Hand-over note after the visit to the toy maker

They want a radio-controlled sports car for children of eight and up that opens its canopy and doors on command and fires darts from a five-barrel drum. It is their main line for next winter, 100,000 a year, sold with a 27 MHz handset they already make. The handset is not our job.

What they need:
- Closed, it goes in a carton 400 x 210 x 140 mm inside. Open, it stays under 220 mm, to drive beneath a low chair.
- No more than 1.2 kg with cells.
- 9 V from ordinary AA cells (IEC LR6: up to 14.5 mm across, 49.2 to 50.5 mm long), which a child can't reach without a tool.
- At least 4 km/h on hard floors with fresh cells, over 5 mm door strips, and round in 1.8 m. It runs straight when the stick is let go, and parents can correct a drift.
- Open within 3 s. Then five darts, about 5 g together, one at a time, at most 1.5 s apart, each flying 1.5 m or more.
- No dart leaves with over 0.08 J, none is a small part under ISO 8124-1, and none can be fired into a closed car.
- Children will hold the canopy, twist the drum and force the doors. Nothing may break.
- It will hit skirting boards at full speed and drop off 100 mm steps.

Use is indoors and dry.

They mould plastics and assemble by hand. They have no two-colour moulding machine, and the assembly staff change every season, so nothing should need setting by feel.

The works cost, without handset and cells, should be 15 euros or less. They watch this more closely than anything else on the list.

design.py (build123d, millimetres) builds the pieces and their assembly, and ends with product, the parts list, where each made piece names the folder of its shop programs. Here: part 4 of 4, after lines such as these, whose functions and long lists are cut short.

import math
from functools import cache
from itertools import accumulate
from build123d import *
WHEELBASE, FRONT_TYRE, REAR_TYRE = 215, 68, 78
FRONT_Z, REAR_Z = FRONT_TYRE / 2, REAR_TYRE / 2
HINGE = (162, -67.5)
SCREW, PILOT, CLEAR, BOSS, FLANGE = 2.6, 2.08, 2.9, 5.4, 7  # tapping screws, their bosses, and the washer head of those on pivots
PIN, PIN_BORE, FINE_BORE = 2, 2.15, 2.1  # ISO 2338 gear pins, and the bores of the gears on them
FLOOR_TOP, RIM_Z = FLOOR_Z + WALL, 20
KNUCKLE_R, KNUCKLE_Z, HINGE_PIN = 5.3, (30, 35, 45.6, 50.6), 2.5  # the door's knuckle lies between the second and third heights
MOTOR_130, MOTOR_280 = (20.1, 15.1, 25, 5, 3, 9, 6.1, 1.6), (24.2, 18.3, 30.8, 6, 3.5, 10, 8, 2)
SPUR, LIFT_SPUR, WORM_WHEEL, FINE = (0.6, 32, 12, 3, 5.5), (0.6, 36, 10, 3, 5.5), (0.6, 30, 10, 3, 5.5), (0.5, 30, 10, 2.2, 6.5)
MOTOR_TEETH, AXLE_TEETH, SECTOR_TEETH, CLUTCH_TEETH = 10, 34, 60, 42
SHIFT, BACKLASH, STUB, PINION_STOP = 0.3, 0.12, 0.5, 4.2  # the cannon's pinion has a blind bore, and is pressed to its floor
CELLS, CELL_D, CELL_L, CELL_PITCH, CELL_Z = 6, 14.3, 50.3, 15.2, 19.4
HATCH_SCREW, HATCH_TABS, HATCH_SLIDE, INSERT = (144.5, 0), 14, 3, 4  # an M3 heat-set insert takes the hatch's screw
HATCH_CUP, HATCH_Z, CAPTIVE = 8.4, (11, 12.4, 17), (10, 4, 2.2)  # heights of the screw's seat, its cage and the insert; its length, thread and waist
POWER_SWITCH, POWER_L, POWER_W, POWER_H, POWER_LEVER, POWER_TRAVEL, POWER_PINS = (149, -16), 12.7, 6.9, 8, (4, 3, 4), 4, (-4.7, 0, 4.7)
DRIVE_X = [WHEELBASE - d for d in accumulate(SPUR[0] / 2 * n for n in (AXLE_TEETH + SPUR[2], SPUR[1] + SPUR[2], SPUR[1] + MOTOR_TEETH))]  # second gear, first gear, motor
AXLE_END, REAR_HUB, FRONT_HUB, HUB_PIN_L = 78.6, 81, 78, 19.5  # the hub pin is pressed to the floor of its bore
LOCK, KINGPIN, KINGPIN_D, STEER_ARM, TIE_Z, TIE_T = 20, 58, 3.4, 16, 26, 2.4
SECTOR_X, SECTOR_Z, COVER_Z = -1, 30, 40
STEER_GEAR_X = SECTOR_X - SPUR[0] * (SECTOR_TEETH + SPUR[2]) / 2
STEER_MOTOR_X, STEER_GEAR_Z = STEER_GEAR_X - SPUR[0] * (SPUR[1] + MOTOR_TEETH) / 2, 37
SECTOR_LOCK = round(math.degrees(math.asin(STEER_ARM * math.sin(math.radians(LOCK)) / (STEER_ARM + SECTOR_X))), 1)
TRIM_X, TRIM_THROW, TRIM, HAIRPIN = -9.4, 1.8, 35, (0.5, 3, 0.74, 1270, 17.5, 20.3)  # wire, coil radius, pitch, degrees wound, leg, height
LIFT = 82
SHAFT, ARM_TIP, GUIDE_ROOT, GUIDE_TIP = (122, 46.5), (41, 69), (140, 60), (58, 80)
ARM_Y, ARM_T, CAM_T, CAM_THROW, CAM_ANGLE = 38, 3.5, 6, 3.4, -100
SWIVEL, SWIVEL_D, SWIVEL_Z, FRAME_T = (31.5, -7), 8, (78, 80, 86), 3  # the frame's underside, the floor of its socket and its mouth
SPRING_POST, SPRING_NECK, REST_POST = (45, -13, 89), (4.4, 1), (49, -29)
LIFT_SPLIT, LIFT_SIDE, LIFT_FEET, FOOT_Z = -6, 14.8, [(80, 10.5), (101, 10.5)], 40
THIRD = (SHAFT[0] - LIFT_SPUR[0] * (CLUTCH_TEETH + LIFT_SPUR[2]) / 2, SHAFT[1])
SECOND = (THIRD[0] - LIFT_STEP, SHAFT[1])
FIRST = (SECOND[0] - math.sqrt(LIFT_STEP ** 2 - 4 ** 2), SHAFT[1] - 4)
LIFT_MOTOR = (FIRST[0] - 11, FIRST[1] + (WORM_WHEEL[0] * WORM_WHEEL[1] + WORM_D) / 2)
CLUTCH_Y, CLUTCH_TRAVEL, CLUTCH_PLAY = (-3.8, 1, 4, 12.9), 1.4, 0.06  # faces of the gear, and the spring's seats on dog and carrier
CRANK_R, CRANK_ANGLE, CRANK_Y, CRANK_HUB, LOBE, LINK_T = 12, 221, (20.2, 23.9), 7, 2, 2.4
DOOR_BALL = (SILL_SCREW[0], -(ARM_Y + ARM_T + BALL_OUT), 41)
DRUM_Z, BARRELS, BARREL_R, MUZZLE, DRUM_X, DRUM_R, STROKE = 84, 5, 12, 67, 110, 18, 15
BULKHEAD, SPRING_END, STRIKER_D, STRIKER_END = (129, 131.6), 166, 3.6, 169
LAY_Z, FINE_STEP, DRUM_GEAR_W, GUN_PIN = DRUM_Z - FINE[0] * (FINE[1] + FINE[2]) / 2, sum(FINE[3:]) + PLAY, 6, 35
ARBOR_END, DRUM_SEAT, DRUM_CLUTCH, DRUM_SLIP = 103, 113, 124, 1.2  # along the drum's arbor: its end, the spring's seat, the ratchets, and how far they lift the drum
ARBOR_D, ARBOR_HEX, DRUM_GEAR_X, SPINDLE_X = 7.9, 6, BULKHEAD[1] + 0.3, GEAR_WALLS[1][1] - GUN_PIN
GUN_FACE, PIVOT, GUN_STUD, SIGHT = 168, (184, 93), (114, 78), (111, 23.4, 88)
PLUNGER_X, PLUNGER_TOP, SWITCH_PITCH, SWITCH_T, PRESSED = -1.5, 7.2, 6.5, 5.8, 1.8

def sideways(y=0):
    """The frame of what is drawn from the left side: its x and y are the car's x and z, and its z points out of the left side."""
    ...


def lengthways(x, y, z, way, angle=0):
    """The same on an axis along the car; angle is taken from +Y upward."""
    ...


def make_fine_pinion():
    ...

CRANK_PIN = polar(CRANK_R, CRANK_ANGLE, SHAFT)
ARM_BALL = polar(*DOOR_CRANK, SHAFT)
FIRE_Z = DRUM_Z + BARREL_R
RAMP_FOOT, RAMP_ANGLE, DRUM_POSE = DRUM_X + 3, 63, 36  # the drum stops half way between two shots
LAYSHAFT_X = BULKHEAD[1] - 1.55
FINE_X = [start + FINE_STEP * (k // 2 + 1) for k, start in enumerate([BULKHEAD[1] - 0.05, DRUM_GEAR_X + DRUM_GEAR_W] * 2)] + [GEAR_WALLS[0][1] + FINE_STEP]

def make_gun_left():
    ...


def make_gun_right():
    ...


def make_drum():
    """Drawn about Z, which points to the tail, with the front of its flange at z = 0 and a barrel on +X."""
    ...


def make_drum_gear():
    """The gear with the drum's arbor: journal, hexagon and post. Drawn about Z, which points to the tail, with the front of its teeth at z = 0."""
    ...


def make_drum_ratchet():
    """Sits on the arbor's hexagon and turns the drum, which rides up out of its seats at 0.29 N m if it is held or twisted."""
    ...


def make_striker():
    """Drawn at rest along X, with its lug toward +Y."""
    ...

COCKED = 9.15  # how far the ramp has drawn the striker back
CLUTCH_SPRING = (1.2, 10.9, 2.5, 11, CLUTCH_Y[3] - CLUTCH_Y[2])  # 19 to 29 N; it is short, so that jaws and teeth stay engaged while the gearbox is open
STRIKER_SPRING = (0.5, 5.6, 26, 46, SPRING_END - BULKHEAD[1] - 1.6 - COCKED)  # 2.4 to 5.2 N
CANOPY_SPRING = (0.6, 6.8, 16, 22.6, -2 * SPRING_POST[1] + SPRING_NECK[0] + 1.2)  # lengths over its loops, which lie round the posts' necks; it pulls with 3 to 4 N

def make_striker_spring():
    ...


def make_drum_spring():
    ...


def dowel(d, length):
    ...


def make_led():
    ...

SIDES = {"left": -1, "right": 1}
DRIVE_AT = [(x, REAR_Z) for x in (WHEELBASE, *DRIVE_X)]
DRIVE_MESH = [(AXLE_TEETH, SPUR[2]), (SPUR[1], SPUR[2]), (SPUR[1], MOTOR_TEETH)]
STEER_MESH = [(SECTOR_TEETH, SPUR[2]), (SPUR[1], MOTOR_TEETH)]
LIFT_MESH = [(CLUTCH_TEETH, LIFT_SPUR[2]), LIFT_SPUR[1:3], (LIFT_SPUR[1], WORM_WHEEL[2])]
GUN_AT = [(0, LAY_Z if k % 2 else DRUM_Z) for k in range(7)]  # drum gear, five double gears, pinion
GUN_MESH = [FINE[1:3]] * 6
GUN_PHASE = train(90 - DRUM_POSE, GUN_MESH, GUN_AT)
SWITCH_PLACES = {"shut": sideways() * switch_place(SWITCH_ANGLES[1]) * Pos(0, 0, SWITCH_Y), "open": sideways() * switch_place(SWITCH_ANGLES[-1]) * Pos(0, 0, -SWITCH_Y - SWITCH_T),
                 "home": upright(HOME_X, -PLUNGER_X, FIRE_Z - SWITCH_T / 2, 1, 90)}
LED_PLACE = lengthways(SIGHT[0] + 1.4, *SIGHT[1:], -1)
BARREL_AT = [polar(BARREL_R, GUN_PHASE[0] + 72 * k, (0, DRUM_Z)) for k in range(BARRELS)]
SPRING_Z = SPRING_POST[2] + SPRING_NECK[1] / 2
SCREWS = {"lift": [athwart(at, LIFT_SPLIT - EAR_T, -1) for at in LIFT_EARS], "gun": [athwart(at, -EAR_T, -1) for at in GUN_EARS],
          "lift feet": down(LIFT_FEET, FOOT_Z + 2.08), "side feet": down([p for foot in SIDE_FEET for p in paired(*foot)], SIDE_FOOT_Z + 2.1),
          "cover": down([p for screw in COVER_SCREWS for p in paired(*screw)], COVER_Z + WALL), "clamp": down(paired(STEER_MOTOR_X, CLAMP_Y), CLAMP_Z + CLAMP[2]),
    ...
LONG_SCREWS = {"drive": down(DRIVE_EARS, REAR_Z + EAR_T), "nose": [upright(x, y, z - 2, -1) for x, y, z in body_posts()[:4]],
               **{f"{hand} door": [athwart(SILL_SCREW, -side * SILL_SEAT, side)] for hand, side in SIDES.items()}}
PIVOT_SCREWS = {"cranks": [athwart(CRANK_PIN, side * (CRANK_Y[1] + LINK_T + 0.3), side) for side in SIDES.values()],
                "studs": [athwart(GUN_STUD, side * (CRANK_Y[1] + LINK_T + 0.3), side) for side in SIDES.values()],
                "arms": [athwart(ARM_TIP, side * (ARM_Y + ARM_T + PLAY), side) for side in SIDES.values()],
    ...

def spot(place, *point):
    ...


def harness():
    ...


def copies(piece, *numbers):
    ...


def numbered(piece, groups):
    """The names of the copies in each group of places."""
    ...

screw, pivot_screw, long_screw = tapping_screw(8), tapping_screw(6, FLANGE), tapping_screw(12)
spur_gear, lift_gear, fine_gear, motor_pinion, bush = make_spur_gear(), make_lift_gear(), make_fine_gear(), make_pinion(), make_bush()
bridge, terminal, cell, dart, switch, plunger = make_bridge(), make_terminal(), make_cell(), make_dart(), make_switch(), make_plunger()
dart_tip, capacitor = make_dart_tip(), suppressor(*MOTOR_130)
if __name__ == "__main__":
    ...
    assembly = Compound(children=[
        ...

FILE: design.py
        sideways() * make_gun_left(),  # Cannon housing left-1
        sideways() * make_gun_right(),  # Cannon housing right-1
        lengthways(DRUM_X, 0, DRUM_Z, 1, GUN_PHASE[0]) * make_drum(),  # Drum-1
        lengthways(DRUM_GEAR_X, 0, DRUM_Z, 1, GUN_PHASE[0]) * make_drum_gear(),  # Drum gear-1
        lengthways(DRUM_CLUTCH, 0, DRUM_Z, 1, GUN_PHASE[0]) * make_drum_ratchet(),  # Drum ratchet-1
        lengthways(ARBOR_END, 0, DRUM_Z, 1) * make_drum_spring(),  # Drum spring-1
        *[lengthways(x, *at, -1, phase) * fine_gear for x, at, phase in zip(FINE_X, GUN_AT[1:], GUN_PHASE[1:])],  # Cannon gear
        lengthways(GUN_FACE - MOTOR_130[5] + PINION_STOP, 0, DRUM_Z, -1, GUN_PHASE[-1]) * make_fine_pinion(),  # Cannon pinion-1
        lengthways(SPINDLE_X, 0, DRUM_Z, 1) * dowel(PIN, GUN_PIN),  # Drum spindle-1
        lengthways(LAYSHAFT_X, 0, LAY_Z, 1) * dowel(PIN, GUN_PIN),  # Layshaft-1
        sideways() * Pos(COCKED, FIRE_Z) * make_striker(),  # Striker-1
        lengthways(SPRING_END, 0, FIRE_Z, -1) * make_striker_spring(),  # Striker spring-1
        *[lengthways(MUZZLE, *at, 1) * dart for at in BARREL_AT],  # Dart
        *[lengthways(MUZZLE, *at, 1) * dart_tip for at in BARREL_AT],  # Dart tip
        LED_PLACE * make_led(),  # Sight-1

        *[place * screw for places in SCREWS.values() for place in places],  # Screw
        *[place * pivot_screw for places in PIVOT_SCREWS.values() for place in places],  # Pivot screw
        *[place * long_screw for places in LONG_SCREWS.values() for place in places],  # Long screw
    ])

    screws, pivots = numbered("Screw", SCREWS) | numbered("Long screw", LONG_SCREWS), numbered("Pivot screw", PIVOT_SCREWS)
    hands = [(n, hand, hand.title(), side) for n, (hand, side) in enumerate(SIDES.items(), 1)]
    X, Y, Z, NX, NY, NZ = [1, 0, 0], [0, 1, 0], [0, 0, 1], [-1, 0, 0], [0, -1, 0], [0, 0, -1]
    BLACK, RED, GREY, PALE, WHITE = "#1b1b1d plastic", "#d8262c plastic", "#7d8084 plastic", "#c9cacc plastic", "white plastic"
    ACETAL = "acetal (POM)"
    MOTOR, DRIVER = "small brushed DC motor 130, 6 V, 12500 rpm, knurled shaft", "small brushed DC motor 280, 6 V, 9500 rpm, knurled shaft"
    MICRO, SLIDE = "limit switch with long-stroke plunger, 12.8 x 6.5 x 5.8, 2.1 travel, 1 A", "slide switch SPDT, 12.7 x 6.9, 4 mm travel, lever 4"
    drive_ratio, steer_ratio, lift_ratio, gun_ratio = (math.prod(a / b for a, b in mesh) for mesh in (DRIVE_MESH, STEER_MESH, LIFT_MESH + [(WORM_WHEEL[1], 1)], GUN_MESH))

    def made(material, finish, *names, **more):
        return {name: {"folder": name.lower().replace(" ", "_"), "material": material, "finish": finish, **more} for name in names}

    def handed(*names):
        return [f"{hand} {name}" for name in names for hand in ("Left", "Right")]

    def unit(name, finish, material, grams, **more):
        return {"bought": name, "finish": finish, "material": material, "grams": grams, **more}

    def thread(male, d, pitch, z0, z1):
        return {"male": male, "d": d, "pitch": pitch, "from": [0, 0, z0], "to": [0, 0, z1]}

    def joint(name, on, at, axis, span=None, kind="hinge", **more):
        return {"name": name, "type": kind, "on": on, "moves": name, "at": list(at), "axis": list(axis), **({"range": list(span)} if span else {}), **more}

    def at_y(point, y=0):
        return [point[0], y, point[1]]

    def geared(joints, gears, mesh):
        """The couples of a spur train, from its output back to the motor."""
        return [{"follows": joints[k + 1], "drive": joints[k], "ratio": -count / mate, "between": [gears[k + 1], gears[k]]} for k, (count, mate) in enumerate(mesh)]

    def drive(name, by, ratio, efficiency, rated, stall, rpm):
        return {"joint": name, "by": by, "rated": round(rated * ratio * efficiency, 4), "peak": round(stall * ratio * efficiency, 3), "speed": round(6 * rpm / ratio)}

    def put(names, way=None, travel=120, **more):
        return {"put": [names] if isinstance(names, str) else list(names), **({"from": way, "travel": travel} if way else {}), **more}

    def rolled_in(name, x, count):
        """A wheel at x is lowered beside the pinion ahead of it, and rolls into mesh about their pitch point."""
        return put(name, turn={"at": [x - SPUR[0] * count / 2, 0, REAR_Z], "axis": NY, "angle": 15}, path=[[1.4, 0, 0.3], [0, 0, 120]])

    def group(name, *steps):
        return {"group": name, "steps": list(steps)}

    def each_side(*names, travel=90):
        """Steps that bring a left and a right copy in from their sides."""
        return [put(name, way, travel) for pair in names for name, way in zip(pair, (NY, Y))]

    def pair(piece, first=1):
        return copies(piece, first, first + 1)

    def both_hands(name):
        return [f"{piece}-1" for piece in handed(name)]

    cannon_gears = copies("Cannon gear", *range(1, 6))
    cannon_joints = ["drum", *(f"cannon gear {k}" for k in range(1, 6)), "cannon rotor"]
    darts, tips = (copies(piece, *range(1, BARRELS + 1)) for piece in ("Dart", "Dart tip"))
    contacts = copies("Bridge contact", *range(1, CELLS)) + pair("End contact")
    sockets, plugs = ([*copies(half.title(), 1, 2, 3), *pair(f"Three-way {half}"), f"Six-way {half}-1", f"Supply {half}-1"] for half in ("socket", "plug"))
    plunger_ways = [list(place.y_axis.direction) for place in SWITCH_PLACES.values()]
    plunger_tips = [spot(place, PLUNGER_X, PLUNGER_TOP, SWITCH_T / 2) for place in SWITCH_PLACES.values()]

    product = {
        "name": "Transforming radio-controlled car with dart cannon",
        "yearly": 100000,
        "pieces": {
            **made("ABS", BLACK, "Chassis", set=True), **made("ABS", GREY, "Lift gearbox left", "Lift gearbox right", set=True),
            **made("ABS", BLACK, "Battery hatch", "Nose", "Splitter", "Rear body", "Bumper", "Front rim", "Rear rim", "Drive gearbox base", "Drive gearbox lid", "Steering cover",
                   "Canopy frame", *handed("canopy", "door", "quarter", "side frame", "door lever")),
            **made("ABS", RED, "Bonnet", "Roof", "Wing", *handed("headlamp")),
            **made("ABS", GREY, "Brake disc", "Cannon housing left", "Cannon housing right", "Drum"),
            **made("ABS", PALE, *handed("arm")),
            **made(ACETAL, BLACK, "Tie bar", "Trim dial", "Guide link", "Door link", "Cannon link", *handed("knuckle")),
            **made(ACETAL, WHITE, "Pinion", "Spur gear", "Axle gear", "Bush", "Steering sector", "Worm wheel", "Clutch gear", "Clutch carrier", "Crank", "Drum gear", "Cannon pinion", "Striker"),
            **made("PA6-GF30", WHITE, "Lift gear", "Cannon gear"),  # their ten-tooth pinions carry the output torque; all gears run in grease
            **made("PA6", WHITE, "Worm", "Clutch dog", "Drum ratchet"), **made("PP", RED, "Dart"),
            **made("TPE", "#d8262c rubber", "Front tyre", "Rear tyre", "Dart tip"),
            **made("free-cutting steel 11SMnPb30", "zinc steel", "Rear axle", "Lift shaft"),
            **made("cold-heading steel C10C", "nickel", "Hub pin"),
            **made("galvanised steel DX51D", "zinc steel", "Motor clamp"),
            **made("phosphor bronze", "nickel", "Bridge contact", "End contact", flexible=True),
            **made("spring steel", "steel", "Clutch spring", "Drum spring", "Striker spring", "Canopy spring"),
            **made("spring steel", "steel", "Centring spring", flexible=True),
            **made("FR4", "green", "Board"),
            "Drive motor": unit(DRIVER, "zinc steel", "steel", 41.5), "Drive rotor": unit(DRIVER, "steel", "steel", 0.3),
            "Motor": unit(MOTOR, "zinc steel", "steel", 16.6), "Rotor": unit(MOTOR, "steel", "steel", 0.27),
            "Switch": unit(MICRO, "black plastic", "PBT", 0.45), "Plunger": unit(MICRO, "red plastic", "PBT", 0.01),
            "Power switch": unit(SLIDE, "zinc steel", "steel", 1.54), "Power slider": unit(SLIDE, "black plastic", ACETAL, 0.3),
            "Socket": unit("JST B2B-PH-K board socket, 2 ways, 2 A", WHITE, "PA66", 0.1), "Plug": unit("JST PHR-2 plug with crimped leads, 2 A", WHITE, "PA66", 0.1),
            "Three-way socket": unit("JST B3B-PH-K board socket, 3 ways, 2 A", WHITE, "PA66", 0.15), "Three-way plug": unit("JST PHR-3 plug with crimped leads, 2 A", WHITE, "PA66", 0.12),
            "Six-way socket": unit("JST B6B-PH-K board socket, 6 ways, 2 A", WHITE, "PA66", 0.3), "Six-way plug": unit("JST PHR-6 plug with crimped leads, 2 A", WHITE, "PA66", 0.3),
            "Supply socket": unit("JST B2B-EH-A board socket, 2 ways, 3 A", WHITE, "PA66", 0.15), "Supply plug": unit("JST EHR-2 plug with crimped leads, 3 A", WHITE, "PA66", 0.15),
            "Ball stud": unit("ball stud 6 mm with a 2 mm hexagon socket and a 2.6 x 6 tapping thread", "nickel", "steel", 1.3, threads=[thread(True, SCREW, -1.17, 0, -6)]),
            "Pivot screw": unit("washer-head tapping screw 2.6 x 6, head 7", "zinc steel", "steel", 0.6, threads=[thread(True, SCREW, -1.17, 0, -6)]),
            "Screw": {"bought": "TAPPING 2.6x8"}, "Long screw": {"bought": "TAPPING 2.6x12"}, "Insert": {"bought": "INSERT M3x4"},
            "Hatch screw": unit("captive pan screw M3 x 10, waisted shank, 4 of thread", "zinc steel", "steel", 0.7, threads=[thread(True, 3, 0.5, CAPTIVE[1] - CAPTIVE[0], -CAPTIVE[0])]),
            "Retaining washer": unit("nylon retaining washer for M3 screws, 2.1 x 5 x 0.4", WHITE, "PA66", 0.01, flexible=True),
            **{name: unit("ceramic disc capacitor 100 nF 50 V", "#c87a2a plastic", "ceramic", 0.1) for name in ("Capacitor", "Drive capacitor")},
            "Shaft screw": {"bought": "ISO7045 M3x8"}, "Washer": {"bought": "ISO7089 M3"},  # the shaft screws have a locking patch
            "Hinge pin": unit("slotted spring pin ISO 13337 2.5 x 18, light duty", "blackened steel", "spring steel", 0.28),
            "Friction ring": {"bought": "ORING 7x1"}, "Drive pin": {"bought": "ISO2338 2x14"}, "Steering pin": {"bought": "ISO2338 2x20"}, "Lift pin": {"bought": "ISO2338 2x18"},
            "Drum spindle": {"bought": "ISO2338 2x35"}, "Layshaft": {"bought": "ISO2338 2x35"}, "Cell": {"bought": "CELL AA", "grams": 23}, "Sight": {"bought": "LED 3", "finish": "red plastic"}},
        "bodies": {
            "chassis": ["Chassis-1"], "power": ["Power slider-1"], "trim": ["Trim dial-1"], "centring spring": ["Centring spring-1"],
            "rear axle": ["Rear axle-1", "Axle gear-1", *pair("Bush"), *pair("Rear rim"), *pair("Rear tyre"), *pair("Washer"), *pair("Shaft screw")],
            "drive gear 2": ["Spur gear-1"], "drive gear 1": ["Spur gear-2"], "drive rotor": ["Drive rotor-1", "Pinion-1"],
            "steering": ["Steering sector-1"], "steering gear": ["Spur gear-3"], "steering rotor": ["Rotor-1", "Pinion-2"], "tie bar": ["Tie bar-1"],
            "lift": ["Lift shaft-1", "Clutch spring-1", "Bush-3", "Clutch carrier-1", *pair("Crank"), *both_hands("arm"), *pair("Washer", 3), *pair("Shaft screw", 3), *pair("Ball stud"), *pivots["cranks"]],
            "clutch": ["Clutch dog-1"], "clutch gear": ["Clutch gear-1"], "lift gear 3": ["Lift gear-2"], "lift gear 2": ["Lift gear-1"], "worm wheel": ["Worm wheel-1"], "lift rotor": ["Rotor-2", "Worm-1"],
            "canopy frame": ["Canopy frame-1", *pivots["arms"], *pivots["tips"]],
            "cannon": ["Cannon housing left-1", "Cannon housing right-1", "Roof-1", "Motor-3", "Layshaft-1", "Switch-3", "Sight-1", "Striker spring-1", "Capacitor-3",
                       *screws["gun"], *screws["roof"], *pivots["studs"], *pivots["trunnions"]],
            "drum": ["Drum gear-1", "Drum spindle-1", "Drum ratchet-1", "Drum spring-1", *pivots["drum"]], "drum clutch": ["Drum-1"],
            **{name: [gear] for name, gear in zip(cannon_joints[1:], cannon_gears)}, "cannon rotor": ["Rotor-3", "Cannon pinion-1"],
            "striker": ["Striker-1"], **{f"dart {k}": list(names) for k, names in enumerate(zip(darts, tips), 1)}, **{f"{name} switch": [f"Plunger-{k}"] for k, name in enumerate(SWITCH_PLACES, 1)},
            **{f"{hand} {name}": members for n, hand, Hand, side in hands for name, members in {
                "kingpin": [f"{Hand} knuckle-1", f"Brake disc-{n}", f"Hub pin-{n}"], "wheel": [f"Front rim-{n}", f"Front tyre-{n}"],
                "guide link": [f"Guide link-{n}"], "cannon link": [f"Cannon link-{n}"], "door link": [f"Door link-{n}"],
                "canopy": [f"{Hand} canopy-1", pivots["swivels"][n - 1], pivots["spring"][n - 1]] + ["Canopy spring-1"] * (n == 1),
                "door": [f"{Hand} door-1", f"{Hand} door lever-1", f"Ball stud-{n + 2}", *screws[f"{hand} door"]]}.items()}},
        "joins": [
            *(["Chassis-1", name, "stake"] for name in contacts), ["Insert-1", "Chassis-1", "press"],  # the insert is melted in
            *([name, "Board-1", "solder"] for name in sockets), *([a, b, "press"] for a, b in zip(plugs, sockets)),  # a plug has a friction lock and pulls out
            ["Pinion-1", "Drive rotor-1", "press"], ["Pinion-2", "Rotor-1", "press"], ["Worm-1", "Rotor-2", "press"], ["Cannon pinion-1", "Rotor-3", "press"],
            ["Retaining washer-1", "Hatch screw-1", "clamp"], ["Drum spindle-1", "Drum gear-1", "press"], *([tip, dart, "overmould"] for tip, dart in zip(tips, darts)),
            ["Drive capacitor-1", "Drive motor-1", "solder"], *([f"Capacitor-{n}", f"Motor-{n}", "solder"] for n in (1, 2, 3)),
            ["Sight-1", "Cannon housing right-1", "glue"], ["Lift gearbox left-1", "Switch-1", "stake"], ["Lift gearbox right-1", "Switch-2", "stake"],
            *(join for n, hand, Hand, side in hands for join in (
                [f"{Hand} headlamp-1", "Nose-1", "glue"], [f"Hinge pin-{n}", f"{Hand} quarter-1", "press"], [f"Hub pin-{n}", f"{Hand} knuckle-1", "press"]))],
        "joints": [
            joint("power", "chassis", (*POWER_SWITCH, FLOOR_TOP), X, (-POWER_TRAVEL, 0), "slide"),
            joint("trim", "chassis", (TRIM_X, 0, FLOOR_TOP), Z, (-TRIM, TRIM), holds_by=["Friction ring-1", "Trim dial-1"]),
            joint("centring spring", "chassis", (SECTOR_X, 0, HAIRPIN[5]), Z),  # it follows the trim; in a turn the tie bar parts its legs and winds its coil
            *(joint(name, "chassis", at_y(at), NY) for name, at in zip(("rear axle", "drive gear 2", "drive gear 1", "drive rotor"), DRIVE_AT)),
            joint("steering", "chassis", (SECTOR_X, 0, SECTOR_Z), Z, (-SECTOR_LOCK, SECTOR_LOCK)),
            joint("steering gear", "chassis", (STEER_GEAR_X, 0, SECTOR_Z), Z), joint("steering rotor", "chassis", (STEER_MOTOR_X, 0, COVER_Z), Z),
            *(joint(f"{hand} kingpin", "chassis", (0, side * KINGPIN, FRONT_Z), Z) for hand, side in SIDES.items()),
            joint("tie bar", "left kingpin", (-STEER_ARM, -KINGPIN, TIE_Z), Z),
            *(joint(f"{hand} wheel", f"{hand} kingpin", (0, side * FRONT_HUB, FRONT_Z), NY) for hand, side in SIDES.items()),
            *(joint(name, "chassis", at_y(at), Y, span) for name, at, span in (("lift", SHAFT, (0, LIFT)), ("clutch gear", SHAFT, None), ("lift gear 3", THIRD, None), ("lift gear 2", SECOND, None), ("worm wheel", FIRST, None))),
            joint("lift rotor", "chassis", at_y(LIFT_MOTOR, LIFT_SPLIT), X), joint("clutch", "lift", at_y(SHAFT, CLUTCH_Y[1]), Y, (0, CLUTCH_TRAVEL), "slide"),
            joint("canopy frame", "lift", at_y(ARM_TIP), Y), joint("cannon", "chassis", at_y(PIVOT), Y),
            *(each for hand, side in SIDES.items() for each in (
                joint(f"{hand} guide link", "chassis", at_y(GUIDE_ROOT, side * (ARM_Y + CAM_T / 2)), Y),
                joint(f"{hand} canopy", "canopy frame", (SWIVEL[0], -side * SWIVEL[1], SWIVEL_Z[0]), (0, 0, side), (-0.2, 8)),
                joint(f"{hand} cannon link", "lift", at_y(CRANK_PIN, side * (CRANK_Y[1] + LINK_T / 2)), Y),
                joint(f"{hand} door", "chassis", (HINGE[0], -side * HINGE[1], KNUCKLE_Z[1]), (0, 0, -side)),
                joint(f"{hand} door link", "lift", at_y(ARM_BALL, -side * DOOR_BALL[1]), Y, kind="ball"))),
            *(joint(name, "cannon", (DRUM_X, *at), NX) for name, at in zip(cannon_joints, GUN_AT)),
            joint("drum clutch", "drum", (DRUM_CLUTCH, 0, DRUM_Z), NX, (0, DRUM_SLIP), "slide"),  # at its end the ratchets slip and click
            joint("striker", "cannon", (BULKHEAD[1], 0, FIRE_Z), X, (-COCKED, STROKE - COCKED + 0.2), "slide"),
            *(joint(f"dart {k}", "drum clutch", (MUZZLE, *at), NX, (0, 60), "slide", comes_out=True, holds_by=[tip, "Drum-1"], after={"lift": LIFT}) for k, (tip, at) in enumerate(zip(tips, BARREL_AT), 1)),  # it flies on some 2 m
            *(joint(f"{name} switch", "cannon" if name == "home" else "chassis", tip, way, (-0.1, PRESSED) if name == "shut" else (-PRESSED - 0.1, 0), "slide")
              for name, tip, way in zip(SWITCH_PLACES, plunger_tips, plunger_ways))],
        "stops": [{"joint": "lift", "at": at, "between": ["Crank-1", "Lift gearbox left-1"]} for at in (0, LIFT)]
        + [{"joint": name, "at": side * end, "between": [part, "Chassis-1"]} for name, end, part in (("steering", SECTOR_LOCK, "Tie bar-1"), ("trim", TRIM, "Trim dial-1")) for side in SIDES.values()],
        "loops": [
            {"between": ["centring spring", "trim"], "type": "slot", "along": X, "at": [TRIM_X - TRIM_THROW, 0, HAIRPIN[5] + 1], "axis": Z},
            {"between": ["tie bar", "right kingpin"], "at": [-STEER_ARM, KINGPIN, TIE_Z], "axis": Z},
            {"between": ["tie bar", "steering"], "type": "slot", "along": X, "at": [-STEER_ARM, 0, TIE_Z + TIE_T / 2], "axis": Z},
            *(loop for hand, side in SIDES.items() for loop in (
                {"between": [f"{hand} guide link", "canopy frame"], "at": at_y(GUIDE_TIP, side * (ARM_Y + CAM_T / 2)), "axis": Y},
                {"between": [f"{hand} cannon link", "cannon"], "at": at_y(GUN_STUD, side * (CRANK_Y[1] + LINK_T / 2)), "axis": Y},
                {"between": [f"{hand} door link", f"{hand} door"], "type": "ball", "at": at_y(DOOR_BALL[::2], -side * DOOR_BALL[1]), "axis": Y}))],  # the ball snaps on to the next seat if the door is forced
        "couples": [
            *geared(["rear axle", "drive gear 2", "drive gear 1", "drive rotor"], ["Axle gear-1", *pair("Spur gear"), "Pinion-1"], DRIVE_MESH),
            *geared(["steering", "steering gear", "steering rotor"], ["Steering sector-1", "Spur gear-3", "Pinion-2"], STEER_MESH),
            {"follows": "clutch gear", "drive": "lift", "ratio": 1, "between": ["Clutch gear-1", "Clutch dog-1"]},  # at the stops the ratchets slip and click
            *geared(["clutch gear", "lift gear 3", "lift gear 2", "worm wheel"], ["Clutch gear-1", "Lift gear-2", "Lift gear-1", "Worm wheel-1"], LIFT_MESH),
            {"follows": "lift rotor", "drive": "worm wheel", "ratio": -WORM_WHEEL[1], "between": ["Worm-1", "Worm wheel-1"]},
            *geared(cannon_joints, ["Drum gear-1", *cannon_gears, "Cannon pinion-1"], GUN_MESH)],
        "followers": [
            *({"joint": f"{hand} canopy", "between": [f"{Hand} canopy-1", f"Guide link-{n}"], "toward": -1} for n, hand, Hand, side in hands),
            {"joint": "striker", "between": ["Striker-1", "Drum-1"], "toward": -1},
            *({"joint": f"{name} switch", "between": [f"Plunger-{k}", cam], "toward": 1} for k, (name, cam) in enumerate(zip(SWITCH_PLACES, (*pair("Crank"), "Striker-1")), 1))],
        "springs": [
            {"copy": "Striker spring-1", "from": ["cannon", [SPRING_END, 0, FIRE_Z]], "to": ["striker", [SPRING_END - STRIKER_SPRING[4], 0, FIRE_Z]]},
            {"copy": "Drum spring-1", "from": ["drum", [ARBOR_END, 0, DRUM_Z]], "to": ["drum clutch", [DRUM_SEAT, 0, DRUM_Z]]},
            {"copy": "Clutch spring-1", "from": ["clutch", at_y(SHAFT, CLUTCH_Y[2])], "to": ["lift", at_y(SHAFT, CLUTCH_Y[2] + CLUTCH_SPRING[4])]},
            {"copy": "Canopy spring-1", **{end: [f"{hand} canopy", [SPRING_POST[0], side * CANOPY_SPRING[4] / 2, SPRING_Z]] for end, (hand, side) in zip(("from", "to"), SIDES.items())}}],
        "bends": [["Centring spring-1", "Tie bar-1"]],
        "rolls": {"along": NX, "wheels": [["left wheel", "Front tyre-1"], ["right wheel", "Front tyre-2"], ["rear axle", "Rear tyre-1"], ["rear axle", "Rear tyre-2"]], "driven_by": "rear axle"},
        "drives": [drive("rear axle", ["Drive motor-1", "Drive rotor-1"], drive_ratio, 0.8, 0.002, 0.0083, 9500),
                   drive("steering", ["Motor-1", "Rotor-1"], steer_ratio, 0.85, 0.0007, 0.0029 * 0.4 / 0.7, 12500),  # its bridge holds it at full lock with 0.4 A, not the 0.7 A of a stall
                   drive("lift", ["Motor-2", "Rotor-2"], lift_ratio, 0.28, 0.0007, 0.0029, 12500) | {"peak": 0.4},  # the clutch slips there
                   drive("drum", ["Motor-3", "Rotor-3"], gun_ratio, 0.55, 0.0005, 0.0029, 12500) | {"peak": 0.29}],  # the clutch slips there
        "tools": [{"on": "Drum-1", "at": [MUZZLE, 0, DRUM_Z], "payload_kg": 0.005}],
        # Rails: 9 V from six AA cells, through the slide switch (3 A), a 3 A diode against reversed cells and a 2 A resettable fuse; 3.3 V at 50 mA from the board's regulator. The slide switch cuts everything.
        # The 6 V motors are pulsed at two thirds, and each has 100 nF on its tags. Drive, steering and lift: a DRV8231 bridge each, 3.7 A, which works down to 4.5 V.
        # Drive, 0.4 A running and 1.5 A stalled, 26 AWG: a 0.5 A resettable fuse in its lead trips at 1 A. Steering, 28 AWG: its bridge limits it to 0.4 A. Lift, 0.7 A at the start, 28 AWG: its clutch slips.
        # Cannon, 0.7 A at the start: AO3400A with a diode and a 1 ohm shunt, 28 AWG. Sight, 20 mA: BC847 from 3.3 V through 56 ohms.
        # Plugs: a two-way EH for the cells, two-way PH for drive, steering and lift, three-way PH for the shut and open switches, and one six-way PH for the cannon's motor, switch and sight.
        # Shut, open and home switches: controller inputs, made some 15 degrees early, after which the lift runs on to its stop; the cannon runs only while the open switch is made. Last comes the aerial, whose far end is free.
        "cables": harness(),
        "order": [
            put("Chassis-1"), put("Insert-1", NZ), put(contacts, Z), put(["Power switch-1", "Power slider-1"], Z), put(pivots["switch"], Z),
            put("Friction ring-1", Z), put("Trim dial-1", Z), put("Centring spring-1", Z), put(pair("Steering pin"), Z),
            *(step for n, hand, Hand, side in hands for step in (group(f"{hand} knuckle", put(f"{Hand} knuckle-1"), put(f"Brake disc-{n}", [0, side, 0], 20)), put(f"@{hand} knuckle", Z))),
            put("Tie bar-1", Z), put("Steering sector-1", Z), put("Spur gear-3", Z),
            group("steering", put("Steering cover-1"), put(["Motor-1", "Rotor-1"], Z), put("Motor clamp-1", Z), put(screws["clamp"], Z), put("Capacitor-1", Z), put("Pinion-2", NZ)),
            put("@steering", Z), put(screws["cover"], Z),
            group("board", put("Board-1"), put(sockets, Z)), put("@board", Z), put(screws["board"], Z),

            group("drive motor", put(["Drive motor-1", "Drive rotor-1"]), put("Drive capacitor-1", NY), put("Pinion-1", Y)),
            *(group(f"drive shaft {n}", put(f"Spur gear-{n}"), put(f"Drive pin-{n}", Y)) for n in (1, 2)),
            group("axle", put("Rear axle-1"), put("Axle gear-1", Y, 220), *each_side(pair("Bush"))),
            put("Drive gearbox base-1", Z), put("@drive motor", Z), *(rolled_in(f"@drive shaft {n}", DRIVE_X[n - 1], SPUR[1]) for n in (2, 1)), rolled_in("@axle", WHEELBASE, AXLE_TEETH),
            put("Drive gearbox lid-1", Z), put(screws["drive"], Z),

            group("lift motor", put(["Motor-2", "Rotor-2"]), put("Capacitor-2", NX), put("Worm-1", X)),
            group("lift", put("Lift gearbox right-1"), put("Clutch carrier-1", NY), put("Lift shaft-1", NY), put("Clutch spring-1", NY), put("Clutch dog-1", NY), put("Clutch gear-1", NY),
                  put(copies("Lift pin", 1, 2, 3), NY), put("Lift gear-2", NY), put("@lift motor", NY), put("Worm wheel-1", NY), put("Lift gear-1", NY), put("Bush-3", NY),
                  put("Lift gearbox left-1", NY), put(screws["lift"], NY), *each_side(pair("Crank"), (("Switch-1", "Plunger-1"), ("Switch-2", "Plunger-2")))),
            put("@lift", Z), put(screws["lift feet"], Z),

            group("cannon motor", put(["Motor-3", "Rotor-3"]), put("Capacitor-3", X), put("Cannon pinion-1", NX)),
            group("drum", put("Drum gear-1"), put("Drum spindle-1", X), *(put(name, NX) for name in ("Drum ratchet-1", "Drum-1", "Drum spring-1", pivots["drum"])), *(put(gear, X) for gear in cannon_gears[1::2])),
            group("layshaft", put("Layshaft-1"), *(put(gear, X) for gear in cannon_gears[::2])), group("striker", put("Striker-1"), put("Striker spring-1", X)),
            *(group(f"dart {k}", put(dart), put(tip, NX)) for k, (dart, tip) in enumerate(zip(darts, tips), 1)),
            group("shafts", put("@drum"), put("@layshaft", NZ)),  # one gripper holds each shaft, and they are laid in together while the striker is drawn back
            group("cannon", put("Cannon housing right-1"), put("@striker", NY), put("@shafts", NY, aside={"Striker-1": [STROKE - COCKED + 0.1, 0, 0]}),
                  put("@cannon motor", path=[[2.5, 0, 0], [0, -120, 0]]), put(["Switch-3", "Plunger-3"], NY),  # the drum's ramps, the striker's rod and the slot of its lug get silicone grease; barrels and ratchets stay dry
                  put("Cannon housing left-1", NY), put(screws["gun"], NY), put("Sight-1", X, 8), put("Roof-1", Z), put(screws["roof"], NZ), *(put(f"@dart {k}", NX) for k in range(1, BARRELS + 1))),
            put("@cannon", Z), *each_side(pair("Cannon link"), pivots["cranks"], pivots["studs"], both_hands("side frame"), pivots["trunnions"]), put(screws["side feet"], Z), put(plugs, Z),

            put("Canopy frame-1", Z), *each_side(both_hands("arm"), pair("Washer", 3), pair("Shaft screw", 3), pivots["arms"], pair("Guide link"), pivots["roots"], pivots["tips"], pair("Ball stud"), pair("Door link")),
            *(group(f"{hand} door", put(f"{Hand} door lever-1"), put(f"Ball stud-{n + 2}", [0, -side, 0]), put(f"{Hand} door-1", [0, side, 0]), put(screws[f"{hand} door"], [0, side, 0]),
                    put(f"{Hand} quarter-1", X), put(f"Hinge pin-{n}", NZ)) for n, hand, Hand, side in hands),
            *each_side(("@left door", "@right door")), put(screws["quarters"], Z),

            put("Splitter-1", Z), put(screws["splitter"], Z), put("Bumper-1", Z), put(screws["bumper"], Z),
            group("tail", put("Rear body-1"), put("Wing-1", Z), put(screws["wing"], NZ)), put("@tail", Z), put(screws["tail"], NZ),
            group("nose", put("Nose-1"), put(both_hands("headlamp"), NX), put("Bonnet-1", Z)), put("@nose", Z), put(screws["nose"], NZ),

            group("canopy", put("Left canopy-1"), put("Right canopy-1", Y), put("Canopy spring-1", NZ), put(pivots["spring"], NZ)), put("@canopy", Z), put(pivots["swivels"], NZ),

            *(group(f"{hand} {end.lower()} wheel", put(f"{end} rim-{n}"), put(f"{end} tyre-{n}", [0, side, 0], 50)) for end in ("Front", "Rear") for n, hand, Hand, side in hands),
            *each_side(("@left front wheel", "@right front wheel"), pair("Hub pin"), ("@left rear wheel", "@right rear wheel"), pair("Washer"), pair("Shaft screw")),
            put(copies("Cell", *range(1, CELLS + 1)), NZ),
            group("hatch", put("Battery hatch-1"), put("Retaining washer-1", Z)), put("@hatch", path=[[HATCH_SLIDE, 0, 0], [0, 0, -30]]), put("Hatch screw-1", NZ)],
        "show": [{"move": {"rear axle": 200, "steering": SECTOR_LOCK}, "seconds": 0.8}, {"move": {"rear axle": 400, "steering": -SECTOR_LOCK}, "seconds": 0.8},
                 {"move": {"rear axle": 500, "steering": 0}, "seconds": 0.5}, {"move": {"lift": LIFT}, "seconds": 1.8}, {"light": True, "seconds": 0.3},
                 {"move": {"drum": 71 - DRUM_POSE}, "seconds": 0.5, "steady": True}, {"move": {"drum": 72 - DRUM_POSE, "dart 2": 60}, "seconds": 0.2},
                 {"move": {"drum": 143 - DRUM_POSE}, "seconds": 0.9, "steady": True}, {"move": {"drum": 144 - DRUM_POSE, "dart 3": 60}, "seconds": 0.2}],
        "spec": {"grams": 1000, "volts": 1.5 * CELLS},
    }
